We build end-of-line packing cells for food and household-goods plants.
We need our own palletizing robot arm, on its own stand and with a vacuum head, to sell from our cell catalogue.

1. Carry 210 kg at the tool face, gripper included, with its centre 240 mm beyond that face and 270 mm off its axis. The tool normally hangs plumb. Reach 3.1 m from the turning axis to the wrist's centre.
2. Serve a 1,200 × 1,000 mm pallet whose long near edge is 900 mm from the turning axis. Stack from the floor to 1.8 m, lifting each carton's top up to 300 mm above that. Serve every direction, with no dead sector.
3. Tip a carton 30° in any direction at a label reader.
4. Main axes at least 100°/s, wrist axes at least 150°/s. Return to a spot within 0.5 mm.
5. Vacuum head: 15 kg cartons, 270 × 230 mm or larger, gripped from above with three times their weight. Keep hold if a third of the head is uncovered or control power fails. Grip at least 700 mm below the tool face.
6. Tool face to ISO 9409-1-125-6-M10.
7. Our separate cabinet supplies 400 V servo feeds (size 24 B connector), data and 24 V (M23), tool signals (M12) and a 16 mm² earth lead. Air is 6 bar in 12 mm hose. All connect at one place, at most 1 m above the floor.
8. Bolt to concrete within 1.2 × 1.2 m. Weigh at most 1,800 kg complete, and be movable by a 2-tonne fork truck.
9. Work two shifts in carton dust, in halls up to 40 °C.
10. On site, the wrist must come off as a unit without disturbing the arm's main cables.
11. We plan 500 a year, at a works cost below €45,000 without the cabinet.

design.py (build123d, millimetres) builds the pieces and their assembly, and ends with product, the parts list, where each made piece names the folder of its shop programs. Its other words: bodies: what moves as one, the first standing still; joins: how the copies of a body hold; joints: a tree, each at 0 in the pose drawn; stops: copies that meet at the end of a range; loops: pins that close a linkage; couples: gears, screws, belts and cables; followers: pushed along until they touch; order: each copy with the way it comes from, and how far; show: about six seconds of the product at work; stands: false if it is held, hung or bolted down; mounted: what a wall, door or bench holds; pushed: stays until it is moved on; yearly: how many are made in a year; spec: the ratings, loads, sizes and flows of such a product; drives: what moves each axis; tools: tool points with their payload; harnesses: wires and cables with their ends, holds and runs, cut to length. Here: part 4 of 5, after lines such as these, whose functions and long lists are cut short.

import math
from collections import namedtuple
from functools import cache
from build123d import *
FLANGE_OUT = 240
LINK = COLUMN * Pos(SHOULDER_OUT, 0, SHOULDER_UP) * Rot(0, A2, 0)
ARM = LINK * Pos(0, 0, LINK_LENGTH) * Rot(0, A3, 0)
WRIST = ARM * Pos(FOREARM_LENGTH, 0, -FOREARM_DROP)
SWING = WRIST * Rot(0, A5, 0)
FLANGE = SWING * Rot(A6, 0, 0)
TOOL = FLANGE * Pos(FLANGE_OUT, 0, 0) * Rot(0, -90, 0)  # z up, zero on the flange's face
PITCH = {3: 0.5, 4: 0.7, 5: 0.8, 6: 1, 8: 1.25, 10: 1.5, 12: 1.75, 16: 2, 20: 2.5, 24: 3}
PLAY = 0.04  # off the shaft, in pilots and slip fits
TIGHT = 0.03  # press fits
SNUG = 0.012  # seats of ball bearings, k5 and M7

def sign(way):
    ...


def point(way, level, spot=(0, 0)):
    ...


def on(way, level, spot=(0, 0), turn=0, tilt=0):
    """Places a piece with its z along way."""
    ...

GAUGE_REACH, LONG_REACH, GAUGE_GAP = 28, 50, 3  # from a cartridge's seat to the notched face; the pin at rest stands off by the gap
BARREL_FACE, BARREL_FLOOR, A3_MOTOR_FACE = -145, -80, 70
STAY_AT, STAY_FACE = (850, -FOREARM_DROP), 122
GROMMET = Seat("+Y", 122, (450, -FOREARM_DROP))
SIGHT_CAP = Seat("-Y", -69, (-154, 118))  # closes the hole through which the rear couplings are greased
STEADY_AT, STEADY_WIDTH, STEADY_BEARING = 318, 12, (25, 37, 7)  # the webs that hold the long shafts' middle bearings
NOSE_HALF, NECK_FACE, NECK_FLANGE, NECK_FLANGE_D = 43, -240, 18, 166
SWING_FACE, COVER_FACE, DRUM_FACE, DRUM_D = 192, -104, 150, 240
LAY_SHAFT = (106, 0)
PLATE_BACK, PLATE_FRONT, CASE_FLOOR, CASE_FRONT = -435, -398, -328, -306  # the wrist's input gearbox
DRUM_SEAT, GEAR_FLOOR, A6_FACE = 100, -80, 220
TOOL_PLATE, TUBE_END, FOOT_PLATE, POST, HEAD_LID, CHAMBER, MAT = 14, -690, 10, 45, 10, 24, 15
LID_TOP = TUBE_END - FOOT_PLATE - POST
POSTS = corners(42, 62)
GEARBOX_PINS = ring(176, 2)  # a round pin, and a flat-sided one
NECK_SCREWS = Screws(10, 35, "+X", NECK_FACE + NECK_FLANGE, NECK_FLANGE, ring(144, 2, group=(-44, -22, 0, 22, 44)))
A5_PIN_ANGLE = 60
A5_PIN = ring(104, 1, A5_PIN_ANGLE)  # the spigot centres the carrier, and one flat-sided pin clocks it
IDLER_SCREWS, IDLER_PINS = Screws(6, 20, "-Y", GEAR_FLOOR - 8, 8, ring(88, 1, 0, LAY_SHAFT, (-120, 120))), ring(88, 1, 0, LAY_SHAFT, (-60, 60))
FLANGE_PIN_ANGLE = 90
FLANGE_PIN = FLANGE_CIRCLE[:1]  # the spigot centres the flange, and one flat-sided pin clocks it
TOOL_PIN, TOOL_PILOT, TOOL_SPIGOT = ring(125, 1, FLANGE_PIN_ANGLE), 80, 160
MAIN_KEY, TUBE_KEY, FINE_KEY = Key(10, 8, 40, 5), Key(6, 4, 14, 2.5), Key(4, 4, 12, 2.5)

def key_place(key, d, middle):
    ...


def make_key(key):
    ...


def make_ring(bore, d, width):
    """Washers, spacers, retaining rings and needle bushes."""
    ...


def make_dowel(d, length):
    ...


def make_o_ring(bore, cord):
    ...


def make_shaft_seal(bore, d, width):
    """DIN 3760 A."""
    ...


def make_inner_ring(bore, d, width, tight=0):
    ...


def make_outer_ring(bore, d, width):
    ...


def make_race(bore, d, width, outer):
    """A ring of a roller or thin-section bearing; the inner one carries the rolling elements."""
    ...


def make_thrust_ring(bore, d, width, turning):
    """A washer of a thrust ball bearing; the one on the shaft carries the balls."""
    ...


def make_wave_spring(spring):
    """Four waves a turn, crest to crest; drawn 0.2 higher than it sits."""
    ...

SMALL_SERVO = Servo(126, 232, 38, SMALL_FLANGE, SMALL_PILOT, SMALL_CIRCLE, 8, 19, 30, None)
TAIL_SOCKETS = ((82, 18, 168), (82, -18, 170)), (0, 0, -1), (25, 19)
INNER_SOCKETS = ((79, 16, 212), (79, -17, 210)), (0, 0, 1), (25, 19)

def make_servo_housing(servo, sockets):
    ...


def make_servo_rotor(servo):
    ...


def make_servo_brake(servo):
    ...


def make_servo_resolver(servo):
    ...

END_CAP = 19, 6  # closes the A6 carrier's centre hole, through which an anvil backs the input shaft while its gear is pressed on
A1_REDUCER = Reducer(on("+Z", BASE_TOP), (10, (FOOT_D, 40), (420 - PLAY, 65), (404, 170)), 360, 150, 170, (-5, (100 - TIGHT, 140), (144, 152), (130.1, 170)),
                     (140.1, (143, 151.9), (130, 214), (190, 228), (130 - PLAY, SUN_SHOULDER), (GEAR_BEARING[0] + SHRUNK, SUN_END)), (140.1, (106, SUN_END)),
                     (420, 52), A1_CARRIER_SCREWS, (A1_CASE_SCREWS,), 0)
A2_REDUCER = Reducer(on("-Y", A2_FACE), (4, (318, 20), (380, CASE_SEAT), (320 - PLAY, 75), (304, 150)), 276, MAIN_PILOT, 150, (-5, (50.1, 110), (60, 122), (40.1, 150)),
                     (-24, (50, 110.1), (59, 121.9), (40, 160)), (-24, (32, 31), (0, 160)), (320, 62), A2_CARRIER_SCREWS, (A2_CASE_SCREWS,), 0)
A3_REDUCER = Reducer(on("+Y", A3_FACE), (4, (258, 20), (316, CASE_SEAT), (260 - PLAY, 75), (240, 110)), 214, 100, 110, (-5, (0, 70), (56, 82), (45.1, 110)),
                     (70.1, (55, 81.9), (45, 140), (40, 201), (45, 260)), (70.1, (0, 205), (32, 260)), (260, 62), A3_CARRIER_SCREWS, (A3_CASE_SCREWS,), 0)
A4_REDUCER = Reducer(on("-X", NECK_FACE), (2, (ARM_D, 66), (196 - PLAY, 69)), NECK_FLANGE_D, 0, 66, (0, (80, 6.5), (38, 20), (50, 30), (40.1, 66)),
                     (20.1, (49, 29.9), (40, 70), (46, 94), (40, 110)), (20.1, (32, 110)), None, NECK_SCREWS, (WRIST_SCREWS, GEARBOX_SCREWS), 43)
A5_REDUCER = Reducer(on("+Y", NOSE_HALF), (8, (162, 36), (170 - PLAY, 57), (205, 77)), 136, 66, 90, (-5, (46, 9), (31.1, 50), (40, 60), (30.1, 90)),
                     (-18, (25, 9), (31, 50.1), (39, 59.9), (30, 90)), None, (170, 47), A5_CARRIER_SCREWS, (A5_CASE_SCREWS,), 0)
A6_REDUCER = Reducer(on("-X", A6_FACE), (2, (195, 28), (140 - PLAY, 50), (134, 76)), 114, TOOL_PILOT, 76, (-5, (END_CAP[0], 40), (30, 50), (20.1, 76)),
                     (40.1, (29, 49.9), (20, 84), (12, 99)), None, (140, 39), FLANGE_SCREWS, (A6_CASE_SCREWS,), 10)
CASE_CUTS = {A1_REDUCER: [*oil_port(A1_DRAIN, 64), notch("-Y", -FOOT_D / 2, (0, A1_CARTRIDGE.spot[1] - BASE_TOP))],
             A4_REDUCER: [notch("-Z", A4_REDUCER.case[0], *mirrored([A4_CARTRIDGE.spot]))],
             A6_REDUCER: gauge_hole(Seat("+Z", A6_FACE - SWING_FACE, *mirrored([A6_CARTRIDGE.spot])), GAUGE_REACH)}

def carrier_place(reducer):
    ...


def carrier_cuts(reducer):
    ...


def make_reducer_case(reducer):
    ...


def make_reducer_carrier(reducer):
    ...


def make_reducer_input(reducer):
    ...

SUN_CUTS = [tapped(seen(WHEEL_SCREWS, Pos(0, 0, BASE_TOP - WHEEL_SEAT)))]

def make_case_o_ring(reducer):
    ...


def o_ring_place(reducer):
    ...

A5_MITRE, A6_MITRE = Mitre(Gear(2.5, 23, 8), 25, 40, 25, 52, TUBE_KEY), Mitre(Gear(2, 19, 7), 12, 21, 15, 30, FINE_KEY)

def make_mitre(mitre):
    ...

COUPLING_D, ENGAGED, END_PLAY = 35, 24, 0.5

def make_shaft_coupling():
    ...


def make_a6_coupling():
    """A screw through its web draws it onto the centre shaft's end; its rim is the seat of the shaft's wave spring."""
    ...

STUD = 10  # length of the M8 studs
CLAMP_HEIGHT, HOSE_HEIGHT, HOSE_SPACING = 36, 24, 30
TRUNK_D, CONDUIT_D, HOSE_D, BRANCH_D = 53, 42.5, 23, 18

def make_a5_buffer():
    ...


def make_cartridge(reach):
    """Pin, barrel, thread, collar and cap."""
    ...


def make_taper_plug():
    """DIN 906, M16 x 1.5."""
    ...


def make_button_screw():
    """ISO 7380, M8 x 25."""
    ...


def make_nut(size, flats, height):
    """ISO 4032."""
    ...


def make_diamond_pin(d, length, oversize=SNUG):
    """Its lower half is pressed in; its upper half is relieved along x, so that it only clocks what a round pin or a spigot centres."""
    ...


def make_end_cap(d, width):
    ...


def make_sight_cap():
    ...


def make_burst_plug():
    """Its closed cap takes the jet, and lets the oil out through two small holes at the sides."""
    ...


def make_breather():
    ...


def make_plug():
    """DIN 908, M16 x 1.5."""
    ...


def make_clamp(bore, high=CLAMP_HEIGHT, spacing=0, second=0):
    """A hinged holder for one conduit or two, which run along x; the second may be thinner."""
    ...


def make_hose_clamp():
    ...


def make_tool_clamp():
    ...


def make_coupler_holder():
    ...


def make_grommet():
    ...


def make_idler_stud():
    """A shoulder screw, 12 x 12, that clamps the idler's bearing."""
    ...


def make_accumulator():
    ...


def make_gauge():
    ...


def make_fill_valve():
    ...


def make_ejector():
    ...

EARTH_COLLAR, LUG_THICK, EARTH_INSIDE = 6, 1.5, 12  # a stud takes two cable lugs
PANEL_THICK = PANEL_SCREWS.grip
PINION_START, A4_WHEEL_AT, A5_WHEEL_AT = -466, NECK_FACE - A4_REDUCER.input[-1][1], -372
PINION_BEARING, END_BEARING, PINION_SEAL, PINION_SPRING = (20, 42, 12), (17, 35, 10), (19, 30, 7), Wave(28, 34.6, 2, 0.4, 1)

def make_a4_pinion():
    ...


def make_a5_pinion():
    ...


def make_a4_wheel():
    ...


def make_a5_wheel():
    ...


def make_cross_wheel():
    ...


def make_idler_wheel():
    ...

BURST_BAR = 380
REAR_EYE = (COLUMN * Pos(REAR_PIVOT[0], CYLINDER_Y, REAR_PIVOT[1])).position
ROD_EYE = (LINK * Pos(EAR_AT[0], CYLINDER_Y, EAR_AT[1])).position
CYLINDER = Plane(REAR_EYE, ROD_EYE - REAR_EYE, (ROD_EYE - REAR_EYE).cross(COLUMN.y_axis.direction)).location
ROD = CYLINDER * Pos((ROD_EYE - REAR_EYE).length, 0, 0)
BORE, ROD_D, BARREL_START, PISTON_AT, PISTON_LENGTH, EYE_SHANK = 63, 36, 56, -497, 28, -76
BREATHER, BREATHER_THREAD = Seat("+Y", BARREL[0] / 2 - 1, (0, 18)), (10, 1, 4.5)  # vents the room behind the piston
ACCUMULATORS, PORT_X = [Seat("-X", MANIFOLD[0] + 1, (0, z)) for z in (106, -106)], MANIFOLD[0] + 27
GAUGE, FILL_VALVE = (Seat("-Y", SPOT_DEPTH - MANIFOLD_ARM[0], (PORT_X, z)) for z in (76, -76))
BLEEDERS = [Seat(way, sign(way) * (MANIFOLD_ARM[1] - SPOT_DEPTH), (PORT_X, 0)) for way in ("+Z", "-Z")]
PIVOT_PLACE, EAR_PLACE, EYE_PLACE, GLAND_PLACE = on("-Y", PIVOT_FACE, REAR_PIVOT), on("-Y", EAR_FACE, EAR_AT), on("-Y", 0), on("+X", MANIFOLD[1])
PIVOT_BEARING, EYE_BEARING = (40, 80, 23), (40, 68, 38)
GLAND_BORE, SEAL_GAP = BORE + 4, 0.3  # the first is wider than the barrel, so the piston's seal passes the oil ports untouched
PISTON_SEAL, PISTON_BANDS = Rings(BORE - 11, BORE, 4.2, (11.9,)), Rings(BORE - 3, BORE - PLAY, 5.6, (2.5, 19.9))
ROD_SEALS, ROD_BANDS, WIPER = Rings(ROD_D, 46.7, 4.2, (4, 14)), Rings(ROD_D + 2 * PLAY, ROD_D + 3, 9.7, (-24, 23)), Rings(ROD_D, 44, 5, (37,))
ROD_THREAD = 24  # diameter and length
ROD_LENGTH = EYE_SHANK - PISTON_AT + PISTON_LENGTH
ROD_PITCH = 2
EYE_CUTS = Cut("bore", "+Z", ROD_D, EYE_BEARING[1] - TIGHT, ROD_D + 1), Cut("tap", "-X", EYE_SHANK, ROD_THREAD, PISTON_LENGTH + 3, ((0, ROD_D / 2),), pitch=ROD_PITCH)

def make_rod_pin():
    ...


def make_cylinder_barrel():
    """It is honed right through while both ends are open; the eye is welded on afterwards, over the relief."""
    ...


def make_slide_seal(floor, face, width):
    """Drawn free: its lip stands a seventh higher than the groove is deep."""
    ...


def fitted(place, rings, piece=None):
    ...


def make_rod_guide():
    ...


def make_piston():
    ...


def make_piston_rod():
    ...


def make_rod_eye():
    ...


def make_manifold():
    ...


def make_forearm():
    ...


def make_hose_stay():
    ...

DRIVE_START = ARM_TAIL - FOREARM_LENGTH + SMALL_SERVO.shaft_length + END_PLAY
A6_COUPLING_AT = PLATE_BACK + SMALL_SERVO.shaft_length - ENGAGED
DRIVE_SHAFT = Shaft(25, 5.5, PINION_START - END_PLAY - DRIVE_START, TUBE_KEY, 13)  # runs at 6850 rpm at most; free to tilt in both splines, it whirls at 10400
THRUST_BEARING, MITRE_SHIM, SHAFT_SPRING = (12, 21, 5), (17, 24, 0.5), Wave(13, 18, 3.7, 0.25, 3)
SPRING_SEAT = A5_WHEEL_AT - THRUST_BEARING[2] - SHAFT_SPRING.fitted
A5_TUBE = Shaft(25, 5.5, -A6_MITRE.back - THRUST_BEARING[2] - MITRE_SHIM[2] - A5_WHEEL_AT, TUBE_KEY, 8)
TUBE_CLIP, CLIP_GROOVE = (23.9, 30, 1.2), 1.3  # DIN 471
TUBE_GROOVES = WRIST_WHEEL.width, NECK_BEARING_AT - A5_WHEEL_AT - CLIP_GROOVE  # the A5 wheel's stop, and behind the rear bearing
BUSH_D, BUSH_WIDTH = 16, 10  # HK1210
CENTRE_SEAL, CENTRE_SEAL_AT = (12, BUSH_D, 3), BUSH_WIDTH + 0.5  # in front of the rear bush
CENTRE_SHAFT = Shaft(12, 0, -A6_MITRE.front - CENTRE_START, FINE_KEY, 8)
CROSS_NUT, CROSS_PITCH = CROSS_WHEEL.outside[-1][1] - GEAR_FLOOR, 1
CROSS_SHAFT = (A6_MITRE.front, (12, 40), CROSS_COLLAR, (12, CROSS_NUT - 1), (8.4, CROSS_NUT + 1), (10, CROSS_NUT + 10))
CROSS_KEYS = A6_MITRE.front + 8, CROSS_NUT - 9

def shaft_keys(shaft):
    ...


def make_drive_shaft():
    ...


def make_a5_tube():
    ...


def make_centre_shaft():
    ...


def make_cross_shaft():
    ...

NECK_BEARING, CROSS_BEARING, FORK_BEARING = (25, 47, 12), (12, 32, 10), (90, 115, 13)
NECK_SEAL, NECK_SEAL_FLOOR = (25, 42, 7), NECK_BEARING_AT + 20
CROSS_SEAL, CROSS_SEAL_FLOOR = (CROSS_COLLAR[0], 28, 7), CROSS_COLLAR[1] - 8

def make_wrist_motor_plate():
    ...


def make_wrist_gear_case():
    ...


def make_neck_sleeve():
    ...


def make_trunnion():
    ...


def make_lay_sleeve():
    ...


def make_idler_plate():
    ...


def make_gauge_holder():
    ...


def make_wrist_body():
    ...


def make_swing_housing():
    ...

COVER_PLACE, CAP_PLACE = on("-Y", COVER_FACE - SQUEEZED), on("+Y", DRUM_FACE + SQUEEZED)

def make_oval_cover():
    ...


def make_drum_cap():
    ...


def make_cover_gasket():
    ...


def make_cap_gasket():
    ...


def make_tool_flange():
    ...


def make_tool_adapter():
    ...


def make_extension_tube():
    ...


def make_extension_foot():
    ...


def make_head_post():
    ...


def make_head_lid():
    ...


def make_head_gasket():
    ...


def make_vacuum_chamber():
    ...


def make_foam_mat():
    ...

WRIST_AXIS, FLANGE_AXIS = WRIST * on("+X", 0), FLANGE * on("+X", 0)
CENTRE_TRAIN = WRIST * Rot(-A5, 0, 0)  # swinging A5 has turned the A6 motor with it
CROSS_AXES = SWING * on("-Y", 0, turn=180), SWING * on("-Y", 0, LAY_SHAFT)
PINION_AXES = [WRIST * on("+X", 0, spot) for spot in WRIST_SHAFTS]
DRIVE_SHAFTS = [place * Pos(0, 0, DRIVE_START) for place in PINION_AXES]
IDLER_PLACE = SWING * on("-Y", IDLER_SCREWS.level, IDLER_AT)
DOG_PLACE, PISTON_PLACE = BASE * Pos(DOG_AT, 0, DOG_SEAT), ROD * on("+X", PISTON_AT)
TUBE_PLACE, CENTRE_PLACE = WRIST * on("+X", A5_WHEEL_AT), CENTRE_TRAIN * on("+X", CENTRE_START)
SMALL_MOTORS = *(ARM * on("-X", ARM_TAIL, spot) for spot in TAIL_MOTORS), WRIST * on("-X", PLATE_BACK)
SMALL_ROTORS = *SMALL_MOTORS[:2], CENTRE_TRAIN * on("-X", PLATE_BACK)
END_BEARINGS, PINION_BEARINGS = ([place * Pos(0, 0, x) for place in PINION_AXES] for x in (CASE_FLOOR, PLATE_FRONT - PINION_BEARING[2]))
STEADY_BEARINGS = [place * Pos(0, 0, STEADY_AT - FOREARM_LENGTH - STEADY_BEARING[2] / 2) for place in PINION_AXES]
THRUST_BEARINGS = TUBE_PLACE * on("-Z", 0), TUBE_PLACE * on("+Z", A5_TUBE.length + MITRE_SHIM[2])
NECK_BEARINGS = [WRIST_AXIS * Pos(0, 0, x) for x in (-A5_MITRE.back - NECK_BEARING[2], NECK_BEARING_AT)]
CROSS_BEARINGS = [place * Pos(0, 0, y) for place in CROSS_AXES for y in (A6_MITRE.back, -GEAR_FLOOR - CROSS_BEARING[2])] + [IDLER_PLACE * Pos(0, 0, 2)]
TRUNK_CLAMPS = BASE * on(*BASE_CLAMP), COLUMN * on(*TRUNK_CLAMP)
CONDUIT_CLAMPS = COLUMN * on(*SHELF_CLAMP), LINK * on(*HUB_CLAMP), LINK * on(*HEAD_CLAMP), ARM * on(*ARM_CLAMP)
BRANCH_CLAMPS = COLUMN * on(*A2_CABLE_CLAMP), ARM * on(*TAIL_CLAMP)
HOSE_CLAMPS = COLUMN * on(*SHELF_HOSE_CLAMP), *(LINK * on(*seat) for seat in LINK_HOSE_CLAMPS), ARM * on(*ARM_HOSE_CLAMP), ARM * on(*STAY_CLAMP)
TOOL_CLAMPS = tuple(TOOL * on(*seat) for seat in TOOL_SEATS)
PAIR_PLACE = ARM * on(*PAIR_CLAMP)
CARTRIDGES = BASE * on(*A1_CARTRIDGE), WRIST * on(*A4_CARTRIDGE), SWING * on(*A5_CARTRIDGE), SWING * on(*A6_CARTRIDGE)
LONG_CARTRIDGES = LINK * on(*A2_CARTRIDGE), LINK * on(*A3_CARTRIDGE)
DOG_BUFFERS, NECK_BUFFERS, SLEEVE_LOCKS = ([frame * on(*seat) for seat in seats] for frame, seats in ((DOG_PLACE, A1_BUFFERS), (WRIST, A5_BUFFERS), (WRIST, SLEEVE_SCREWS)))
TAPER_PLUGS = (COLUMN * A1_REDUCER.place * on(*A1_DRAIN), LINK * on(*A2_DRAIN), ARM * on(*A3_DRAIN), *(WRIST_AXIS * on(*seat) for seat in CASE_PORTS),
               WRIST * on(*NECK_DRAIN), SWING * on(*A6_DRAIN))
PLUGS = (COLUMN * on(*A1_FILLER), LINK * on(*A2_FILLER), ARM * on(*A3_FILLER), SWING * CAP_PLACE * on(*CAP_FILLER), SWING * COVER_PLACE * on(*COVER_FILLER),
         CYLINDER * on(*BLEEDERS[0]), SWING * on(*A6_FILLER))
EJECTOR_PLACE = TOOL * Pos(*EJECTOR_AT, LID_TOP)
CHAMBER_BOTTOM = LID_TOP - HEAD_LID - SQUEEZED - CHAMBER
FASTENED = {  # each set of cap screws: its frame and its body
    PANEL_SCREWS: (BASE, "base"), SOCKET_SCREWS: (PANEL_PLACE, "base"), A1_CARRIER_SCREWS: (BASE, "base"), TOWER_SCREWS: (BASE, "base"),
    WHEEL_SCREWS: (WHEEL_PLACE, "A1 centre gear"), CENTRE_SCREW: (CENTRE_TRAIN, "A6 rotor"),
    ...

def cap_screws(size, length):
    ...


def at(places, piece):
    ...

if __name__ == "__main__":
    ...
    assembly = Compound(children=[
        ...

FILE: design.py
        CYLINDER * on("+X", BARREL_START) * make_cylinder_barrel(),  # Cylinder barrel-1
        CYLINDER * on("+X", BARREL_START) * on(*BREATHER) * make_breather(),  # Breather-1
        CYLINDER * make_manifold(),  # Manifold-1
        CYLINDER * GLAND_PLACE * make_rod_guide(),  # Rod guide-1
        CYLINDER * GLAND_PLACE * Pos(0, 0, -8) * make_o_ring(GLAND_BORE - 5, 3),  # Bore seal-1
        *fitted(CYLINDER * GLAND_PLACE, ROD_SEALS, make_slide_seal(ROD_SEALS.d, ROD_D, ROD_SEALS.width)),  # Rod seal
        *fitted(CYLINDER * GLAND_PLACE, ROD_BANDS),  # Rod guide ring
        *fitted(CYLINDER * GLAND_PLACE, WIPER),  # Rod wiper
        *fitted(PISTON_PLACE, PISTON_SEAL, make_slide_seal(*PISTON_SEAL[:3])),  # Piston seal
        *fitted(PISTON_PLACE, PISTON_BANDS),  # Piston guide ring
        PISTON_PLACE * make_piston(),  # Piston-1
        PISTON_PLACE * make_piston_rod(),  # Piston rod-1
        ROD * on("+X", PISTON_AT + (ROD_THREAD + PISTON_LENGTH) / 2) * make_o_ring(21, 3),  # Thread seal-1
        ROD * on("-Y", ROD_D / 2) * make_rod_eye(),  # Rod eye-1
        ROD * on("-Y", EYE_BEARING[2] / 2) * make_race(*EYE_BEARING, False),  # Eye bearing inner-1
        ROD * on("-Y", EYE_BEARING[2] / 2) * make_race(*EYE_BEARING, True),  # Eye bearing outer-1
        LINK * EAR_PLACE * make_rod_pin(),  # Rod pin-1
        *at([CYLINDER * on(*seat) for seat in ACCUMULATORS], make_accumulator()),  # Accumulator
        CYLINDER * on(*GAUGE) * make_gauge(),  # Pressure gauge-1
        CYLINDER * on(*FILL_VALVE) * make_fill_valve(),  # Fill valve-1
        CYLINDER * on(*BLEEDERS[1]) * make_burst_plug(),  # Burst disc-1
        LINK * carrier_place(A3_REDUCER) * make_reducer_carrier(A3_REDUCER),  # A3 reducer carrier-1
        ARM * A3_REDUCER.place * make_reducer_case(A3_REDUCER),  # A3 reducer case-1
        ARM * A3_REDUCER.place * make_reducer_input(A3_REDUCER),  # A3 reducer input-1
        ARM * o_ring_place(A3_REDUCER) * make_case_o_ring(A3_REDUCER),  # A3 O-ring-1
        ARM * on("-Y", BARREL_FLOOR + 8) * make_shaft_seal(45, 62, 8),  # A3 input seal-1
        ARM * make_forearm(),  # Forearm-1
        ARM * on("+Y", STAY_FACE, STAY_AT, 180) * make_hose_stay(),  # Hose stay-1
        ARM * on(*GROMMET) * make_grommet(),  # Grommet-1
        ARM * on(*SIGHT_CAP) * make_sight_cap(),  # Blanking cap-1
        *at(SMALL_MOTORS[:2], make_servo_housing(SMALL_SERVO, TAIL_SOCKETS)),  # Wrist motor stator
        SMALL_MOTORS[2] * make_servo_housing(SMALL_SERVO, INNER_SOCKETS),  # A6 motor stator-1
        *at(SMALL_ROTORS, make_servo_rotor(SMALL_SERVO)),  # Wrist motor rotor
        *at(SMALL_MOTORS, make_servo_brake(SMALL_SERVO)),  # Wrist motor brake
        *at(SMALL_MOTORS, make_servo_resolver(SMALL_SERVO)),  # Wrist motor resolver
        *at(DRIVE_SHAFTS, make_drive_shaft()),  # Drive shaft
        *at([place * end for end in (on("+Z", DRIVE_START - END_PLAY - ENGAGED), on("-Z", PINION_START + ENGAGED)) for place in PINION_AXES], make_shaft_coupling()),  # Shaft coupling
        *at(STEADY_BEARINGS, make_inner_ring(*STEADY_BEARING, SNUG)),  # Steady bearing inner
        *at(STEADY_BEARINGS, make_outer_ring(*STEADY_BEARING)),  # Steady bearing outer
        *at([place * key for place in DRIVE_SHAFTS for key in shaft_keys(DRIVE_SHAFT)], make_key(TUBE_KEY)),  # Shaft key
        WRIST_AXIS * make_wrist_motor_plate(),  # Wrist motor plate-1
        WRIST_AXIS * make_wrist_gear_case(),  # Wrist gear case-1
        WRIST_AXIS * Pos(*GEARBOX_PINS[0], PLATE_FRONT - 12) * make_dowel(8, 24),  # Gear case pin-1
        WRIST_AXIS * Pos(*GEARBOX_PINS[1], PLATE_FRONT - 12) * make_diamond_pin(8, 24),  # Gear case diamond pin-1
        PINION_AXES[0] * make_a4_pinion(),  # A4 pinion-1
        PINION_AXES[1] * make_a5_pinion(),  # A5 pinion-1
        *at(PINION_BEARINGS, make_inner_ring(*PINION_BEARING)),  # Pinion bearing inner
        *at(PINION_BEARINGS, make_outer_ring(*PINION_BEARING)),  # Pinion bearing outer
        *at(END_BEARINGS, make_inner_ring(*END_BEARING)),  # Pinion end bearing inner
        *at(END_BEARINGS, make_outer_ring(*END_BEARING)),  # Pinion end bearing outer
        *[place * Pos(0, 0, END_BEARING[2] - 0.1) * make_wave_spring(PINION_SPRING) for place in END_BEARINGS],  # Pinion wave spring
        *[place * Pos(0, 0, PLATE_BACK) * make_shaft_seal(*PINION_SEAL) for place in PINION_AXES],  # Pinion seal
        WRIST * on("+X", A4_WHEEL_AT) * make_a4_wheel(),  # A4 wheel-1
        TUBE_PLACE * make_a5_wheel(),  # A5 wheel-1
        WRIST * A4_REDUCER.place * make_reducer_carrier(A4_REDUCER),  # A4 reducer carrier-1
        WRIST * A4_REDUCER.place * make_reducer_case(A4_REDUCER),  # A4 reducer case-1
        WRIST * A4_REDUCER.place * make_reducer_input(A4_REDUCER),  # A4 reducer input-1
        WRIST * on("+X", A4_WHEEL_AT + 1) * make_ring(25 + PLAY, 32 + TIGHT, 12),  # Tube needle bush-1
        WRIST * make_wrist_body(),  # Wrist body-1
        WRIST_AXIS * make_neck_sleeve(),  # Neck sleeve-1
        *at(SLEEVE_LOCKS, make_button_screw()),  # Sleeve screw
        *at(NECK_BUFFERS, make_a5_buffer()),  # A5 buffer
        WRIST * on("+Y", NOSE_HALF - 10, *A5_PIN, -A5_PIN_ANGLE) * make_diamond_pin(10, 20),  # A5 pin-1
        WRIST * on("+X", NECK_SCREWS.level) * make_gauge_holder(),  # Gauge holder-1
        *at(NECK_BEARINGS, make_inner_ring(*NECK_BEARING)),  # Neck bearing inner
        *at(NECK_BEARINGS, make_outer_ring(*NECK_BEARING)),  # Neck bearing outer
        TUBE_PLACE * make_a5_tube(),  # A5 tube-1
        *[TUBE_PLACE * Pos(0, 0, x) * make_ring(*TUBE_CLIP) for x in (TUBE_GROOVES[0], TUBE_GROOVES[1] + CLIP_GROOVE - TUBE_CLIP[2])],  # Tube circlip
        *at(THRUST_BEARINGS, make_thrust_ring(*THRUST_BEARING, True)),  # Thrust bearing inner
        *at(THRUST_BEARINGS, make_thrust_ring(*THRUST_BEARING, False)),  # Thrust bearing outer
        TUBE_PLACE * Pos(0, 0, A5_TUBE.length) * make_ring(*MITRE_SHIM),  # Mitre shim-1
        CENTRE_TRAIN * on("+X", SPRING_SEAT - 0.1) * make_wave_spring(SHAFT_SPRING),  # Shaft wave spring-1
        WRIST * on("-X", NECK_SEAL_FLOOR) * make_shaft_seal(*NECK_SEAL),  # Neck seal-1
        TUBE_PLACE * Pos(0, 0, CENTRE_SEAL_AT) * make_ring(*CENTRE_SEAL),  # Centre shaft seal-1
        *[place * Pos(0, 0, CROSS_SEAL_FLOOR) * make_shaft_seal(*CROSS_SEAL) for place in CROSS_AXES],  # Cross shaft seal
        *at([TUBE_PLACE * key for key in shaft_keys(A5_TUBE)], make_key(TUBE_KEY)),  # Tube key
        *[TUBE_PLACE * Pos(0, 0, x) * make_ring(CENTRE_SHAFT.d + PLAY, BUSH_D + TIGHT, BUSH_WIDTH) for x in (0, A5_TUBE.length - BUSH_WIDTH)],  # Shaft needle bush
        *at([WRIST * on("-X", 0), WRIST * on("+Y", 0)], make_mitre(A5_MITRE)),  # A5 mitre gear
        CENTRE_PLACE * make_centre_shaft(),  # Centre shaft-1
        CENTRE_TRAIN * on("+X", A6_COUPLING_AT) * make_a6_coupling(),  # A6 coupling-1
        *at([CENTRE_PLACE * key for key in shaft_keys(CENTRE_SHAFT)] + [place * key_place(FINE_KEY, 12, z) for place in CROSS_AXES for z in CROSS_KEYS], make_key(FINE_KEY)),  # Small key
        *at([CENTRE_TRAIN * on("-X", 0), *CROSS_AXES, SWING * on("+X", LAY_SHAFT[0])], make_mitre(A6_MITRE)),  # A6 mitre gear
        *at(CROSS_AXES, make_cross_shaft()),  # Cross shaft
        *[place * Pos(0, 0, -GEAR_FLOOR) * make_cross_wheel() for place in CROSS_AXES],  # Cross wheel
        *[place * Pos(0, 0, CROSS_NUT) * make_nut(10, 16, 8.4) for place in CROSS_AXES],  # Wheel nut
        SWING * on("-Y", GEAR_FLOOR) * make_idler_plate(),  # Idler plate-1
        SWING * on("-Y", GEAR_FLOOR + 8, IDLER_PINS[0]) * make_dowel(6, 16),  # Idler plate pin-1
        SWING * on("-Y", GEAR_FLOOR + 8, IDLER_PINS[1], 90) * make_diamond_pin(6, 16),  # Idler diamond pin-1
        IDLER_PLACE * make_ring(12.1, 18, 2),  # Idler spacer-1
        IDLER_PLACE * make_idler_stud(),  # Idler stud-1
        IDLER_PLACE * Pos(0, 0, 1) * make_idler_wheel(),  # Idler wheel-1
        *at(CROSS_BEARINGS, make_inner_ring(*CROSS_BEARING)),  # Cross bearing inner
        *at(CROSS_BEARINGS, make_outer_ring(*CROSS_BEARING)),  # Cross bearing outer
        WRIST * on("-Y", 0) * make_trunnion(),  # Trunnion-1
        CROSS_AXES[1] * make_lay_sleeve(),  # Lay sleeve-1
        WRIST * on("-Y", GEAR_FLOOR + 17) * make_race(*FORK_BEARING, False),  # Fork bearing inner-1
        WRIST * on("-Y", GEAR_FLOOR + 17) * make_race(*FORK_BEARING, True),  # Fork bearing outer-1
        SWING * make_swing_housing(),  # Swing housing-1

        SWING * on("-Y", GEAR_FLOOR + 30) * make_shaft_seal(90, 110, 12),  # Fork seal-1
        WRIST * A5_REDUCER.place * make_reducer_carrier(A5_REDUCER),  # A5 reducer carrier-1
        SWING * A5_REDUCER.place * make_reducer_case(A5_REDUCER),  # A5 reducer case-1
        WRIST * A5_REDUCER.place * make_reducer_input(A5_REDUCER),  # A5 reducer input-1
        SWING * o_ring_place(A5_REDUCER) * make_case_o_ring(A5_REDUCER),  # A5 O-ring-1
        SWING * on("+Y", DRUM_FACE) * make_cap_gasket(),  # Cap gasket-1
        SWING * CAP_PLACE * make_drum_cap(),  # Drum cap-1
        SWING * on("-Y", COVER_FACE) * make_cover_gasket(),  # Cover gasket-1
        SWING * COVER_PLACE * make_oval_cover(),  # Oval cover-1
        FLANGE * A6_REDUCER.place * make_reducer_carrier(A6_REDUCER),  # A6 reducer carrier-1
        SWING * A6_REDUCER.place * make_reducer_case(A6_REDUCER),  # A6 reducer case-1
        SWING * A6_REDUCER.place * make_reducer_input(A6_REDUCER),  # A6 reducer input-1
        SWING * A6_REDUCER.place * Pos(0, 0, A6_REDUCER.bore[0] + 1) * make_end_cap(*END_CAP),  # A6 end cap-1
        SWING * o_ring_place(A6_REDUCER) * make_case_o_ring(A6_REDUCER),  # A6 O-ring-1
        FLANGE_AXIS * make_tool_flange(),  # Tool flange-1
        FLANGE_AXIS * on("+Z", A6_FACE - 12, *FLANGE_PIN, FLANGE_PIN_ANGLE) * make_diamond_pin(8, 24),  # Flange pin-1
        FLANGE_AXIS * on("+Z", FLANGE_OUT - 10, *TOOL_PIN, FLANGE_PIN_ANGLE) * make_diamond_pin(10, 20),  # Tool pin-1
        FLANGE_AXIS * make_tool_adapter(),  # Tool adapter-1
        TOOL * Pos(0, 0, TUBE_END) * make_extension_tube(),  # Extension tube-1
        TOOL * Pos(0, 0, TUBE_END - FOOT_PLATE) * make_extension_foot(),  # Extension foot-1
        *[TOOL * Pos(*spot, LID_TOP) * make_head_post() for spot in POSTS],  # Head post
        TOOL * Pos(0, 0, LID_TOP - HEAD_LID) * make_head_lid(),  # Head lid-1
        TOOL * Pos(0, 0, CHAMBER_BOTTOM + CHAMBER) * make_head_gasket(),  # Head gasket-1
        TOOL * Pos(0, 0, CHAMBER_BOTTOM) * make_vacuum_chamber(),  # Vacuum chamber-1
        TOOL * Pos(0, 0, CHAMBER_BOTTOM - MAT) * make_foam_mat(),  # Foam mat-1
        EJECTOR_PLACE * make_ejector(),  # Ejector-1
        *at(TRUNK_CLAMPS, make_clamp(TRUNK_D)),  # Trunk clamp
        *at(CONDUIT_CLAMPS, make_clamp(CONDUIT_D)),  # Conduit clamp
        *at(BRANCH_CLAMPS, make_clamp(BRANCH_D, HOSE_HEIGHT)),  # Branch clamp
        *at(HOSE_CLAMPS, make_hose_clamp()),  # Hose clamp
        *at(TOOL_CLAMPS, make_tool_clamp()),  # Tool clamp
        PAIR_PLACE * make_coupler_holder(),  # Coupler holder-1
        *at(CARTRIDGES, make_cartridge(GAUGE_REACH)),  # Zeroing cartridge
        *at(LONG_CARTRIDGES, make_cartridge(LONG_REACH)),  # Long zeroing cartridge
        *at(TAPER_PLUGS, make_taper_plug()),  # Taper plug
        *at(PLUGS, make_plug()),  # Oil plug
        *cap_screws(3, 14),  # Screw M3x14
        *cap_screws(4, 10),  # Screw M4x10
        *cap_screws(4, 12),  # Screw M4x12
        *cap_screws(6, 16),  # Screw M6x16
        *cap_screws(6, 20),  # Screw M6x20
        *cap_screws(8, 20),  # Screw M8x20
        *cap_screws(8, 25),  # Screw M8x25
        *cap_screws(8, 30),  # Screw M8x30
        *cap_screws(8, 35),  # Screw M8x35
        *cap_screws(8, 40),  # Screw M8x40
        *cap_screws(8, 130),  # Screw M8x130
        *cap_screws(8, 160),  # Screw M8x160
        *cap_screws(10, 30),  # Screw M10x30
        *cap_screws(10, 35),  # Screw M10x35
        *cap_screws(12, 30),  # Screw M12x30
        *cap_screws(12, 35),  # Screw M12x35
        *cap_screws(12, 50),  # Screw M12x50
        *cap_screws(12, 90),  # Screw M12x90
        *cap_screws(16, 50),  # Screw M16x50
        *cap_screws(16, 60),  # Screw M16x60
        *cap_screws(16, 70),  # Screw M16x70
    ])


# ---------------------------------------------------------------- the product
def where(frame, *place):
    return [round(v, 3) for v in (frame * Pos(*place)).position]


def heading(frame, along):
    """A direction of a frame, by its name or as a vector."""
    along = point(along, sign(along)) if isinstance(along, str) else Vector(along).normalized()
    return [round(v, 8) for v in (frame * Pos(along)).position - frame.position]


def copies(name, *numbers):
    return [f"{name}-{k}" for k in numbers]


def first(name, count):
    return copies(name, *range(1, count + 1))


def each(*names):
    return [f"{name}-1" for name in names]


def screw_copies(screws):
    same = [s for s in FASTENED if s[:2] == screws[:2]]
    before = sum(len(s.spots) for s in same[:same.index(screws)])
    return copies(f"Screw M{screws.size}x{screws.length}", *range(before + 1, before + len(screws.spots) + 1))


def reducer(axis):
    return each(*(f"{axis} reducer {part}" for part in ("case", "carrier", "input")))


def rings(name, *numbers):
    return copies(f"{name} bearing inner", *numbers) + copies(f"{name} bearing outer", *numbers)


def motor(axis):
    """Stator, brake, resolver and rotor of an axis."""
    kind, k = ("Main", axis) if axis <= 3 else ("Wrist", axis - 3)
    return ["A6 motor stator-1" if axis == 6 else f"{kind} motor stator-{k}", *(f"{kind} motor {part}-{k}" for part in ("brake", "resolver", "rotor"))]


def put(names, frame=None, along=None, travel=60):
    step = {"put": [names] if isinstance(names, str) else names}
    return {**step, "from": heading(frame, along), "travel": travel} if frame else step


def screwed(*sets):
    return [put(screw_copies(s), FASTENED[s][0], s.way, s.length + 5) for s in sets]


def singly(names, frame, along, travel):
    return [put(name, frame, along, travel) for name in names]


def studded(name, places, *numbers, travel=15):
    return [put(f"{name}-{k}", places[k - 1], "+Z", travel) for k in numbers or range(1, len(places) + 1)]


def stretched(*names):
    return {"put": list(names), "in_place": "opened"}


def group(name, *steps):
    return {"group": name, "steps": list(steps)}


def made(material, finish, *names):
    return {name: {"folder": name.lower().replace(" ", "_"), "material": material, "finish": finish} for name in names}


def bought(what, grams=None, finish="steel", material="steel", **more):
    return {"bought": what, "finish": finish, **({"material": material, "grams": grams} if grams else {}), **more}


def thread(male, d, pitch, start, end):
    return {"male": male, "d": d, "pitch": pitch, "from": list(start), "to": list(end)}


def stud(d=8, pitch=PITCH[8], length=STUD):
    return [thread(True, d, pitch, (0, 0, 0), (0, 0, -length))]


def threads_of(cuts):
    return [thread(False, c.d, c.pitch or PITCH[c.d], point(c.way, c.level, s), point(c.way, c.level - sign(c.way) * c.depth, s)) for c in cuts if c.kind == "tap" for s in c.spots]


def hinge(name, parent, frame, along, moves=None, **more):
    return {"name": name, "type": "hinge", "on": parent, "moves": moves or name, "at": where(frame, 0, 0, 0), "axis": heading(frame, along), **more}


def pressed(host, *names):
    return [[name, host, "press"] for name in names]


ORANGE, BLACK, PALE = "#f85a10 paint", "#1d1d1f paint", "#cdced2 paint"
MAIN_MOTOR = "AC servo motor 400 V, 30 Nm and 24 A at standstill, 5.5 kW at 3000 rpm, 70 Nm peak, field-weakened to 5500 rpm, with 24 V brake of 70 Nm, resolver and shaft seal"
SMALL_MOTOR = "AC servo motor 400 V, 8 Nm and 9 A at standstill, 2.5 kW at 4500 rpm, 18 Nm peak, 7200 rpm at most, with 24 V brake of 15 Nm, resolver, splined shaft and shaft seal"
REDUCERS = {  # reducer, its ratio, what it is, grams of case, carrier and input
    "A1": (A1_REDUCER, 57, "hollow cycloidal reducer 7000 Nm", 45000, 86000, 5100), "A2": (A2_REDUCER, 265, "cycloidal reducer 7000 Nm", 27000, 58000, 1900),
    "A3": (A3_REDUCER, 250, "cycloidal reducer 5500 Nm", 15500, 27000, 2000), "A4": (A4_REDUCER, 71, "hollow cycloidal reducer 1400 Nm", 8000, 8600, 400),
    "A5": (A5_REDUCER, 77, "cycloidal reducer 1400 Nm", 4700, 8000, 570), "A6": (A6_REDUCER, 155, "cycloidal reducer 800 Nm", 4600, 5200, 150)}

PIECES = {
    **made("mild steel S235", PALE, "Pedestal foot", "Pedestal leg", "Gusset", "Top rail", "Middle rail", "Pedestal top"),
    **made("ductile iron", BLACK, "Base"), **made("ductile iron", ORANGE, "Column", "Link arm", "Wrist body", "Swing housing"),
    **made("aluminium A356", ORANGE, "Forearm", "Drum cap", "Oval cover"), **made("aluminium 6061-T6", ORANGE, "Wrist motor plate", "Wrist gear case"),
    **made("mild steel S235", BLACK, "Connector plate", "Conduit bracket", "Hose stay", "Stop cover", "Gauge holder"), **made("structural steel S355", "steel", "Idler plate"),
    **made("alloy steel 42CrMo4", BLACK, "Trailing stop"), **made("structural steel S355", BLACK, "Cylinder eye", "Cylinder barrel", "Manifold", "Eye cover", "Rod eye"),
    **made("stainless steel 304", "stainless steel", "Cable tube"), **made("ductile iron", "blackened steel", "Rod guide", "Piston"),
    **made("case-hardening steel 16MnCr5", "steel", "A1 centre wheel", "A1 pinion", "A4 pinion", "A5 pinion", "A4 wheel", "A5 wheel", "Cross wheel", "Idler wheel"),
    **made("alloy steel 42CrMo4", "blackened steel", "Pivot pin", "Rod pin", "Tool flange"), **made("alloy steel 42CrMo4", "chrome", "Piston rod"),
    **made("steel C45", "steel", "Neck sleeve", "Lay sleeve", "Trunnion"), **made("hardened shaft steel", "steel", "Drive shaft", "A5 tube", "Centre shaft"), **made("alloy steel 42CrMo4", "steel", "Cross shaft"),
    **made("aluminium 6061-T6", BLACK, "Resolver box"), **made("aluminium 5052-H32", BLACK, "Box lid"), **made("FR4", "green plastic", "Resolver board"),
    **made("aluminium 6061-T6", "aluminium", "Tool adapter", "Extension tube", "Extension foot", "Head post", "Head lid", "Vacuum chamber"),
    **made("rubber NBR", "black rubber", "Box gasket", "Cap gasket", "Cover gasket", "Head gasket"), **made("foam", "#e4e4e4 plastic", "Foam mat"),
    **{f"Screw M{s.size}x{s.length}": bought(f"ISO4762 M{s.size}x{s.length}", finish="blackened steel") for s in FASTENED},
    "Base bolt": bought("ISO4017 M24x65", finish="blackened steel"), "Base washer": bought("ISO7089 M24", finish="blackened steel"),
    "Base pin": bought("ISO2338 20x50"), "Diamond pin": bought("flat-sided locating pin 20 m6 x 50", 100), "Gear case pin": bought("ISO2338 8x24"),
    "Idler plate pin": bought("ISO2338 6x16"), "Idler diamond pin": bought("flat-sided locating pin 6 m6 x 16", 3),
    **{name: bought("flat-sided locating pin 10 m6 x 20", 10) for name in ("A5 pin", "Tool pin")},
    **{name: bought("flat-sided locating pin 8 m6 x 24", 8) for name in ("Gear case diamond pin", "Flange pin")},
    "Sleeve screw": bought("ISO7380 M8x25", finish="blackened steel"), "Wheel nut": bought("ISO4032 M10x1"),
    "Idler stud": bought("bearing shoulder screw 12 x 12, M10", 28, "blackened steel", threads=stud(10, PITCH[10], 7.5)), "Idler spacer": bought("ground spacer ring 12 x 18 x 2", 2),
    "Mitre shim": bought("shim ring DIN 988 17 x 24, chosen from 0.2 to 0.8", 0.9),
    "Shaft wave spring": bought("crest-to-crest wave spring 13 x 18, 7.1 high when free, 55 N at 3.7", 0.7, "steel", "spring steel", flexible=True),
    "Pinion wave spring": bought("wave washer for a 35 bearing, 3.9 high when free, 90 N at 2", 1, "steel", "spring steel", flexible=True),
    "Tube circlip": bought("circlip DIN 471 25 x 1.2", 2, "blackened steel", "spring steel", flexible=True),
    "Main motor stator": bought(MAIN_MOTOR, 15500, BLACK), "Main motor rotor": bought(MAIN_MOTOR, 7000),
    "Main motor brake": bought(MAIN_MOTOR, 2700, "zinc steel"), "Main motor resolver": bought(MAIN_MOTOR, 200, "copper"),
    "Wrist motor stator": bought(SMALL_MOTOR, 6300, BLACK), "A6 motor stator": bought(SMALL_MOTOR, 6300, BLACK), "Wrist motor rotor": bought(SMALL_MOTOR, 2500),
    "Wrist motor brake": bought(SMALL_MOTOR, 1100, "zinc steel"), "Wrist motor resolver": bought(SMALL_MOTOR, 200, "copper"),
    **{f"{name} bearing {part}": bought(f"BEARING {size}") for name, size in (("Pinion", 6004), ("Pinion end", 6003), ("Neck", 6005), ("Cross", 6201), ("Steady", 6805)) for part in ("inner", "outer")},
    **{f"{name} bearing {part}": bought(what, grams) for part in ("inner", "outer") for name, what, grams in (
        ("Pivot", "sealed spherical roller bearing 40 x 80 x 23", 265), ("Eye", "sealed two-row cylindrical roller bearing 40 x 68 x 38", 280),
        ("Fork", "thin-section ball bearing 90 x 115 x 13", 140), ("Centre gear", "sealed thin-section ball bearing 120 x 150 x 16", 280),
        ("Thrust", "grooved thrust ball bearing 12 x 21 x 5", 3))},
    "Tube needle bush": bought("drawn-cup needle bearing HK2512", 21), "Shaft needle bush": bought("drawn-cup needle bearing HK1210", 5),
    "Circlip": bought("circlip DIN 471 40 x 1.75", 6, "blackened steel", "spring steel", flexible=True),
    **{name: bought(f"shaft seal DIN 3760 A {size}", grams, "#5a3a2a rubber", "rubber FKM") for name, size, grams in (
        ("Tube seal", "100 x 120 x 12", 60), ("Fork seal", "90 x 110 x 12", 55), ("A3 input seal", "45 x 62 x 8", 18), ("Pinion seal", "19 x 30 x 7", 5),
        ("Neck seal", "25 x 42 x 7, two sprung lips", 11), ("Cross shaft seal", "17 x 28 x 7, two sprung lips", 5))},
    "Centre shaft seal": bought("double-lip shaft seal for needle bearings 12 x 16 x 3", 0.6, "#5a3a2a rubber", "rubber FKM"),
    "Bore seal": bought(f"ORING {GLAND_BORE - 5}x3", finish="black rubber"),  # 90 Shore
    "Piston seal": bought("piston seal 63 x 52 x 4.2, polyurethane slide ring with energiser, 400 bar", 5, "#2a8c8c plastic", "TPU"),
    "Rod seal": bought("rod seal 36 x 46.7 x 4.2, stepped polyurethane slide ring with energiser, 400 bar", 3, "#2a8c8c plastic", "TPU"),
    "Rod wiper": bought("double-lip wiper seal 36 x 44 x 5", 3, "black rubber", "TPU"),
    "Piston guide ring": bought("scarf-cut guide strip 63 x 60 x 5.6, bronze-filled", 4, "#5a3a2a plastic", "PTFE", flexible=True),
    "Rod guide ring": bought("scarf-cut guide strip 36 x 39 x 9.7, bronze-filled", 5, "#5a3a2a plastic", "PTFE", flexible=True),
    "Burst disc": bought(f"burst disc plug M16 x 1.5, {BURST_BAR} bar within 5%, with seal and deflector cap", 45, "zinc steel", threads=stud(16, 1.5)),
    "Breather": bought("breather plug M10 x 1 with filter and cap", 14, "yellow plastic", "brass", threads=stud(*BREATHER_THREAD)),
    "Thread seal": bought("ORING 21x3", finish="black rubber"),
    **{name: bought("low parallel key DIN 6885-3 6 x 4 x 14", 2.4) for name in ("Shaft key", "Tube key")}, "Small key": bought("parallel key DIN 6885 A 4 x 4 x 12", 1.4),
    "Shaft coupling": bought("hardened spline coupling sleeve, module 1, 17 teeth, keyed bore finished to press on 25", 220, "blackened steel"),
    "A6 coupling": bought("hardened spline coupling sleeve, module 1, 17 teeth, keyed bore finished to press on 12", 280, "blackened steel"),
    "A5 mitre gear": bought("hardened and ground Zerol mitre gear, module 2.5, 23 teeth, bore finished to press on 25", 250),
    "A6 mitre gear": bought("hardened and ground Zerol mitre gear, module 2, 19 teeth, bore finished to press on 12", 60),
    "Accumulator": bought("diaphragm accumulator 0.99 l, 400 bar, nitrogen", 4800, BLACK, threads=stud(18, 1.5, 12)),
    "Pressure gauge": bought("pressure gauge 63, 0 to 400 bar", 210, "stainless steel", threads=stud(16, 1.5)),
    "Fill valve": bought("hydraulic fill coupling 400 bar with cap", 70, "yellow plastic", threads=stud(16, 1.5)),
    "Oil plug": bought("screw plug DIN 908 M16 x 1.5 with seal", 20, "zinc steel", threads=stud(16, 1.5)),
    "Taper plug": bought("magnetic taper plug DIN 906 M16 x 1.5", 13, "zinc steel", threads=stud(16, 1.5)),
    "Buffer": bought("polyurethane stop buffer 50 x 30, flat-faced, on a steel plate with M8 stud", 120, "black rubber", "TPU", threads=stud()),
    "A1 buffer": bought("polyurethane stop buffer 50 x 30 on a steel plate with M8 stud", 100, "black rubber", "TPU", threads=stud()),
    "A5 buffer": bought("polyurethane stop buffer 30 x 10 on a steel plate with M6 stud", 18, "black rubber", "TPU", threads=stud(6, PITCH[6], 8)),
    "Zeroing cartridge": bought("gauge cartridge for zeroing, sprung pin, 25 long, capped", 30, "zinc steel", threads=stud()),
    "Long zeroing cartridge": bought("gauge cartridge for zeroing, sprung pin, 47 long, capped", 35, "zinc steel", threads=stud()),
    "Trunk clamp": bought("hinged conduit holder, large, with M8 stud", 50, "black plastic", "PA6", threads=stud()),
    "Conduit clamp": bought("hinged conduit holder, medium, with M8 stud", 45, "black plastic", "PA6", threads=stud()),
    "Branch clamp": bought("hinged conduit holder, small, with M8 stud", 25, "black plastic", "PA6", threads=stud()),
    "Hose clamp": bought("hinged twin conduit holder with M8 stud", 40, "black plastic", "PA6", threads=stud()),
    "Tool clamp": bought("hinged twin conduit holder, 19 and 14, with M8 stud", 35, "black plastic", "PA6", threads=stud()),
    "Coupler holder": bought("hinged twin holder for cable couplers, 28 and 21, with M8 stud", 40, "black plastic", "PA6", threads=stud()),
    "Grommet": bought("split cable grommet 48", 20, "black rubber", "rubber EPDM"), "Blanking cap": bought("ribbed blanking cap for a 24 hole", 6, "black rubber", "rubber EPDM"),
    "Core hole cap": bought("ribbed blanking cap for a 54 hole", 16, "black rubber", "rubber EPDM"), "A6 end cap": bought("sealing end cap VK 19 x 6", 1.5, "black rubber", "rubber NBR"),
    "Edge guard": bought("self-gripping edge guard ring 100 for a 4 wall", 25, "black rubber", "rubber EPDM"),
    "Cable gland": bought("EMC cable gland M16 x 1.5", 25, "nickel", "brass", threads=stud(16, 1.5, 8)),
    "Board spacer": bought("spacer 3.2 x 6 x 8", 0.2, "white plastic", "PA6"),
    "Motor socket": bought("heavy-duty modular panel connector 24 B, 36 poles, 690 V 40 A", 480, "grey paint", "aluminium"),
    "Data socket": bought("M23 panel connector, 8 poles", 70, "nickel", "brass", threads=stud(25, 1.5, 20)),
    "Tool socket": bought("M12 panel connector, 4 poles", 25, "nickel", "brass", threads=stud(16, 1.5, 20)),
    "Air socket": bought("push-in bulkhead union for 12 mm hose", 50, "nickel", "brass", threads=stud(20, 1.5, 20)),
    "Earth bolt": bought("feed-through earthing stud M8 with serrated collar and nut", 23, "zinc steel", threads=stud(length=PANEL_THICK + EARTH_INSIDE)),
    "Earth stud": bought("earthing stud M8 with serrated collar and nut", 20, "zinc steel", threads=stud()), "Earth nut": bought("ISO4032 M8", finish="zinc steel"),
    # It sucks until its valve is powered, so a broken wire or a stop drops nothing.
    "Ejector": bought("two-stage vacuum ejector 6 bar, 35 l/min at -0.6 bar, with normally open 24 V valve, non-return valve, blow-off, vacuum switch and flange seal", 260, "aluminium", "aluminium")}
for axis, (unit, ratio, what, *grams) in REDUCERS.items():
    what = f"{what} {ratio}:1 with main bearings and seal"
    PIECES[f"{axis} reducer case"] = bought(what, grams[0], {"A2": "steel", "A4": BLACK, "A5": "steel"}.get(axis, ORANGE), threads=threads_of(CASE_CUTS.get(unit, [])))
    PIECES[f"{axis} reducer carrier"] = bought(what, grams[1], threads=threads_of(carrier_cuts(unit)))
    PIECES[f"{axis} reducer input"] = bought(what, grams[2], threads=threads_of(SUN_CUTS * (axis == "A1")))
    if unit.groove:
        PIECES[f"{axis} O-ring"] = bought(f"ORING {unit.groove[0] - 5}x3", finish="black rubber")
PIECES["Piston rod"]["threads"] = [thread(True, ROD_THREAD, ROD_PITCH, (0, 0, a), (0, 0, b)) for a, b in ((0, ROD_THREAD), (ROD_LENGTH, ROD_LENGTH - ROD_THREAD))]
PIECES["Piston"]["threads"] = [thread(False, ROD_THREAD, ROD_PITCH, (0, 0, 0), (0, 0, ROD_THREAD))]
PIECES["Rod eye"]["threads"] = threads_of(EYE_CUTS)
PIECES["Cross shaft"]["threads"] = [thread(True, 10, CROSS_PITCH, (0, 0, CROSS_SHAFT[-1][1]), (0, 0, CROSS_SHAFT[-2][1]))]

BODIES = {
    "base": each("Base"),
    "trailing stop": ["Trailing stop-1", *first("A1 buffer", 2)],
    "column": [*each("Column", "A1 reducer case", "A1 O-ring", "Tube seal", "A2 reducer carrier", "Conduit bracket", "Resolver box", "Resolver board", "Box gasket", "Box lid",
                     "Pivot pin", "Pivot bearing inner", "Circlip", "Conduit clamp", "Branch clamp", "Hose clamp", "Oil plug", "Taper plug"),
               *motor(1)[:3], *motor(2)[:3], *first("Board spacer", 4), *first("Cable gland", 7), "Trunk clamp-2", "Centre gear bearing outer-1", "Earth stud-2"],
    "link arm": [*each("Link arm", "A2 reducer case", "A2 O-ring", "A3 reducer carrier", "Rod pin", "Eye bearing inner"), *first("Buffer", 2),
                 *copies("Conduit clamp", 2, 3), *copies("Hose clamp", 2, 3), *first("Long zeroing cartridge", 2), "Oil plug-2", "Taper plug-2", "Core hole cap-1", "Earth stud-3"],
    "forearm": [*each("Forearm", "A3 reducer case", "A3 O-ring", "A3 input seal", "Hose stay", "Grommet", "Coupler holder", "Blanking cap", "Wrist motor plate", "Wrist gear case", "A4 reducer case"),
                *(part for axis in (3, 4, 5, 6) for part in motor(axis)[:3]), *copies("Buffer", 3, 4), *each("Gear case pin", "Gear case diamond pin"), *first("Pinion bearing outer", 2),
                *first("Pinion end bearing outer", 2), *first("Pinion wave spring", 2), "Earth stud-4",
                *first("Pinion seal", 2), *first("Steady bearing outer", 2), "Conduit clamp-4", "Branch clamp-2", *copies("Hose clamp", 4, 5), "Oil plug-3", *copies("Taper plug", 3, 4, 5, 6)],
    "wrist": [*each("Wrist body", "A4 reducer carrier", "Neck sleeve", "A5 reducer carrier", "Trunnion", "Fork bearing inner"), *first("Neck bearing outer", 2),
              *first("Cross bearing outer", 2), "Gauge holder-1", "Zeroing cartridge-2", *first("Sleeve screw", 2), *first("A5 buffer", 2), "A5 pin-1",
              *each("Neck seal", "Cross shaft seal"), "Taper plug-7"],
    "swing": [*each("Swing housing", "A5 reducer case", "A5 O-ring", "A6 reducer case", "A6 O-ring", "Lay sleeve", "Fork bearing outer", "Fork seal", "Cap gasket", "Drum cap", "Cover gasket", "Oval cover"),
              *copies("Cross bearing outer", 3, 4), *copies("Zeroing cartridge", 3, 4), *copies("Oil plug", 4, 5, 7), "Taper plug-8", "Cross shaft seal-2",
              *each("Idler plate", "Idler spacer", "Idler stud", "Idler plate pin", "Idler diamond pin"), "Cross bearing inner-5"],
    "tool": [*each("Tool flange", "A6 reducer carrier", "A6 end cap", "Tool pin", "Tool adapter", "Extension tube", "Extension foot", "Head lid", "Head gasket", "Vacuum chamber", "Foam mat", "Ejector"),
             *first("Head post", 4), "Flange pin-1", *first("Tool clamp", 2)],
    "cylinder": [*each("Cylinder eye", "Eye cover", "Cylinder barrel", "Manifold", "Rod guide", "Bore seal", "Rod wiper", "Pivot bearing outer", "Pressure gauge", "Fill valve", "Burst disc", "Breather"),
                 *first("Accumulator", 2), *first("Rod seal", 2), *first("Rod guide ring", 2), "Oil plug-6"],
    "piston": [*each("Piston", "Piston rod", "Thread seal", "Rod eye", "Eye bearing outer", "Piston seal"), *first("Piston guide ring", 2)],
    "A1 centre gear": each("A1 reducer input", "A1 centre wheel", "Centre gear bearing inner"),
    "A1 rotor": [motor(1)[3], "A1 pinion-1"],
    "A2 rotor": [motor(2)[3], "A2 reducer input-1"],
    "A3 rotor": [motor(3)[3], "A3 reducer input-1"],
    **{f"A{k + 3} rotor": [motor(k + 3)[3], f"Drive shaft-{k}", *copies("Shaft coupling", k, k + 2), *copies("Shaft key", 2 * k - 1, 2 * k), f"Steady bearing inner-{k}"] for k in (1, 2)},
    **{f"A{k + 3} pinion": [f"A{k + 3} pinion-1", f"Pinion bearing inner-{k}", f"Pinion end bearing inner-{k}"] for k in (1, 2)},
    "A4 input": each("A4 reducer input", "A4 wheel", "Tube needle bush"),
    "A5 tube": [*each("A5 tube", "A5 wheel", "A5 mitre gear"), *first("Tube key", 2), *first("Tube circlip", 2), *first("Shaft needle bush", 2), *first("Neck bearing inner", 2),
                *first("Thrust bearing outer", 2), *each("Mitre shim", "Centre shaft seal")],
    "A5 input": ["A5 reducer input-1", "A5 mitre gear-2"],
    "A6 rotor": [motor(6)[3], *each("A6 coupling", "Centre shaft", "A6 mitre gear", "Shaft wave spring"), *first("Small key", 2), *first("Thrust bearing inner", 2)],
    **{name: [f"Cross shaft-{k}", f"Cross wheel-{k}", f"Wheel nut-{k}", f"A6 mitre gear-{k + 1}", *copies("Small key", 2 * k + 1, 2 * k + 2), *copies("Cross bearing inner", 2 * k - 1, 2 * k)]
       for k, name in ((1, "A6 cross shaft"), (2, "A6 lay shaft"))},
    "A6 idler": ["Idler wheel-1", "Cross bearing outer-5"],
    "A6 input": ["A6 reducer input-1", "A6 mitre gear-4"]}
for screws, (_, body) in FASTENED.items():
    BODIES[body] += screw_copies(screws)

JOINS = [
    *([f"{a}-{k}", f"{b}-{k}", "weld"] for k in range(1, 5) for a, b in (("Pedestal leg", "Pedestal foot"), ("Gusset", "Pedestal foot"), ("Gusset", "Pedestal leg"))),  # MAG fillets
    *([f"{rail}-{k}", f"Pedestal leg-{leg}", "weld"] for rail in ("Top rail", "Middle rail") for k in range(1, 5) for leg in (k, (k - 2) % 4 + 1)),
    *([leg, "Pedestal top-1", "weld"] for leg in first("Pedestal leg", 4)),
    ["Cylinder barrel-1", "Cylinder eye-1", "weld"], ["Cylinder barrel-1", "Manifold-1", "weld"],
    ["Extension tube-1", "Tool adapter-1", "weld"], ["Extension tube-1", "Extension foot-1", "weld"],  # TIG
    ["Foam mat-1", "Vacuum chamber-1", "glue"],
    # The m6 dowels, shaft seals and grommet come oversize and are drawn as fitted. Bearing rings on h6 shafting sit line to line;
    # they, the wrist's gears and the cable tube are also set with retaining compound
    *pressed("Pedestal top-1", "Base pin-1", "Diamond pin-1"), *pressed("A1 reducer carrier-1", "Cable tube-1"), *pressed("Idler wheel-1", "Cross bearing outer-5"),
    *pressed("Wrist body-1", "A5 pin-1"), *pressed("A6 reducer carrier-1", "Flange pin-1", "A6 end cap-1"), *pressed("Swing housing-1", *each("Idler plate pin", "Idler diamond pin")),
    *pressed("Column-1", "Tube seal-1"), *pressed("Cable tube-1", *first("Edge guard", 2)), *pressed("Forearm-1", "A3 input seal-1", "Grommet-1", "Blanking cap-1"),
    *pressed(motor(1)[3], "A1 pinion-1"),  # shrunk on at 150 C, so no force goes through the motor's bearings
    *pressed("Rod eye-1", "Eye bearing outer-1"), *pressed("Tool flange-1", "Tool pin-1"),
    *pressed("A1 reducer input-1", "Centre gear bearing inner-1"), *pressed("Link arm-1", "Core hole cap-1"),
    *pressed("Wrist motor plate-1", *first("Pinion seal", 2), *each("Gear case pin", "Gear case diamond pin")),
    *(fit for k in (1, 2) for fit in pressed(f"A{k + 3} pinion-1", f"Pinion bearing inner-{k}", f"Pinion end bearing inner-{k}")),
    # The A4 and A5 wheels and the A6 coupling go on warm, up to their stops, so no force goes through a bearing.
    *pressed("A4 reducer input-1", "A4 wheel-1", "Tube needle bush-1"), *pressed("Neck sleeve-1", "Neck seal-1", *first("Neck bearing outer", 2)),
    *pressed("A5 tube-1", "A5 wheel-1", "A5 mitre gear-1", "Centre shaft seal-1", *first("Shaft needle bush", 2), *first("Neck bearing inner", 2)),
    *pressed("A5 reducer input-1", "A5 mitre gear-2"), *pressed("Centre shaft-1", "A6 mitre gear-1", "A6 coupling-1"), *pressed("A6 reducer input-1", "A6 mitre gear-4"),
    *pressed("Trunnion-1", "Cross shaft seal-1", "Fork bearing inner-1", *first("Cross bearing outer", 2)), *pressed("Lay sleeve-1", "Cross shaft seal-2", *copies("Cross bearing outer", 3, 4)),
    *pressed("Swing housing-1", "Fork seal-1", "Fork bearing outer-1"),
    *(fit for k in (1, 2) for fit in pressed(f"Cross shaft-{k}", f"A6 mitre gear-{k + 1}", *copies("Cross bearing inner", 2 * k - 1, 2 * k))),
    *(fit for k in (1, 2) for fit in pressed(f"Drive shaft-{k}", f"Steady bearing inner-{k}", *copies("Shaft coupling", k, k + 2)))]

PISTON_BACK = (ROD_EYE - REAR_EYE).length + PISTON_AT
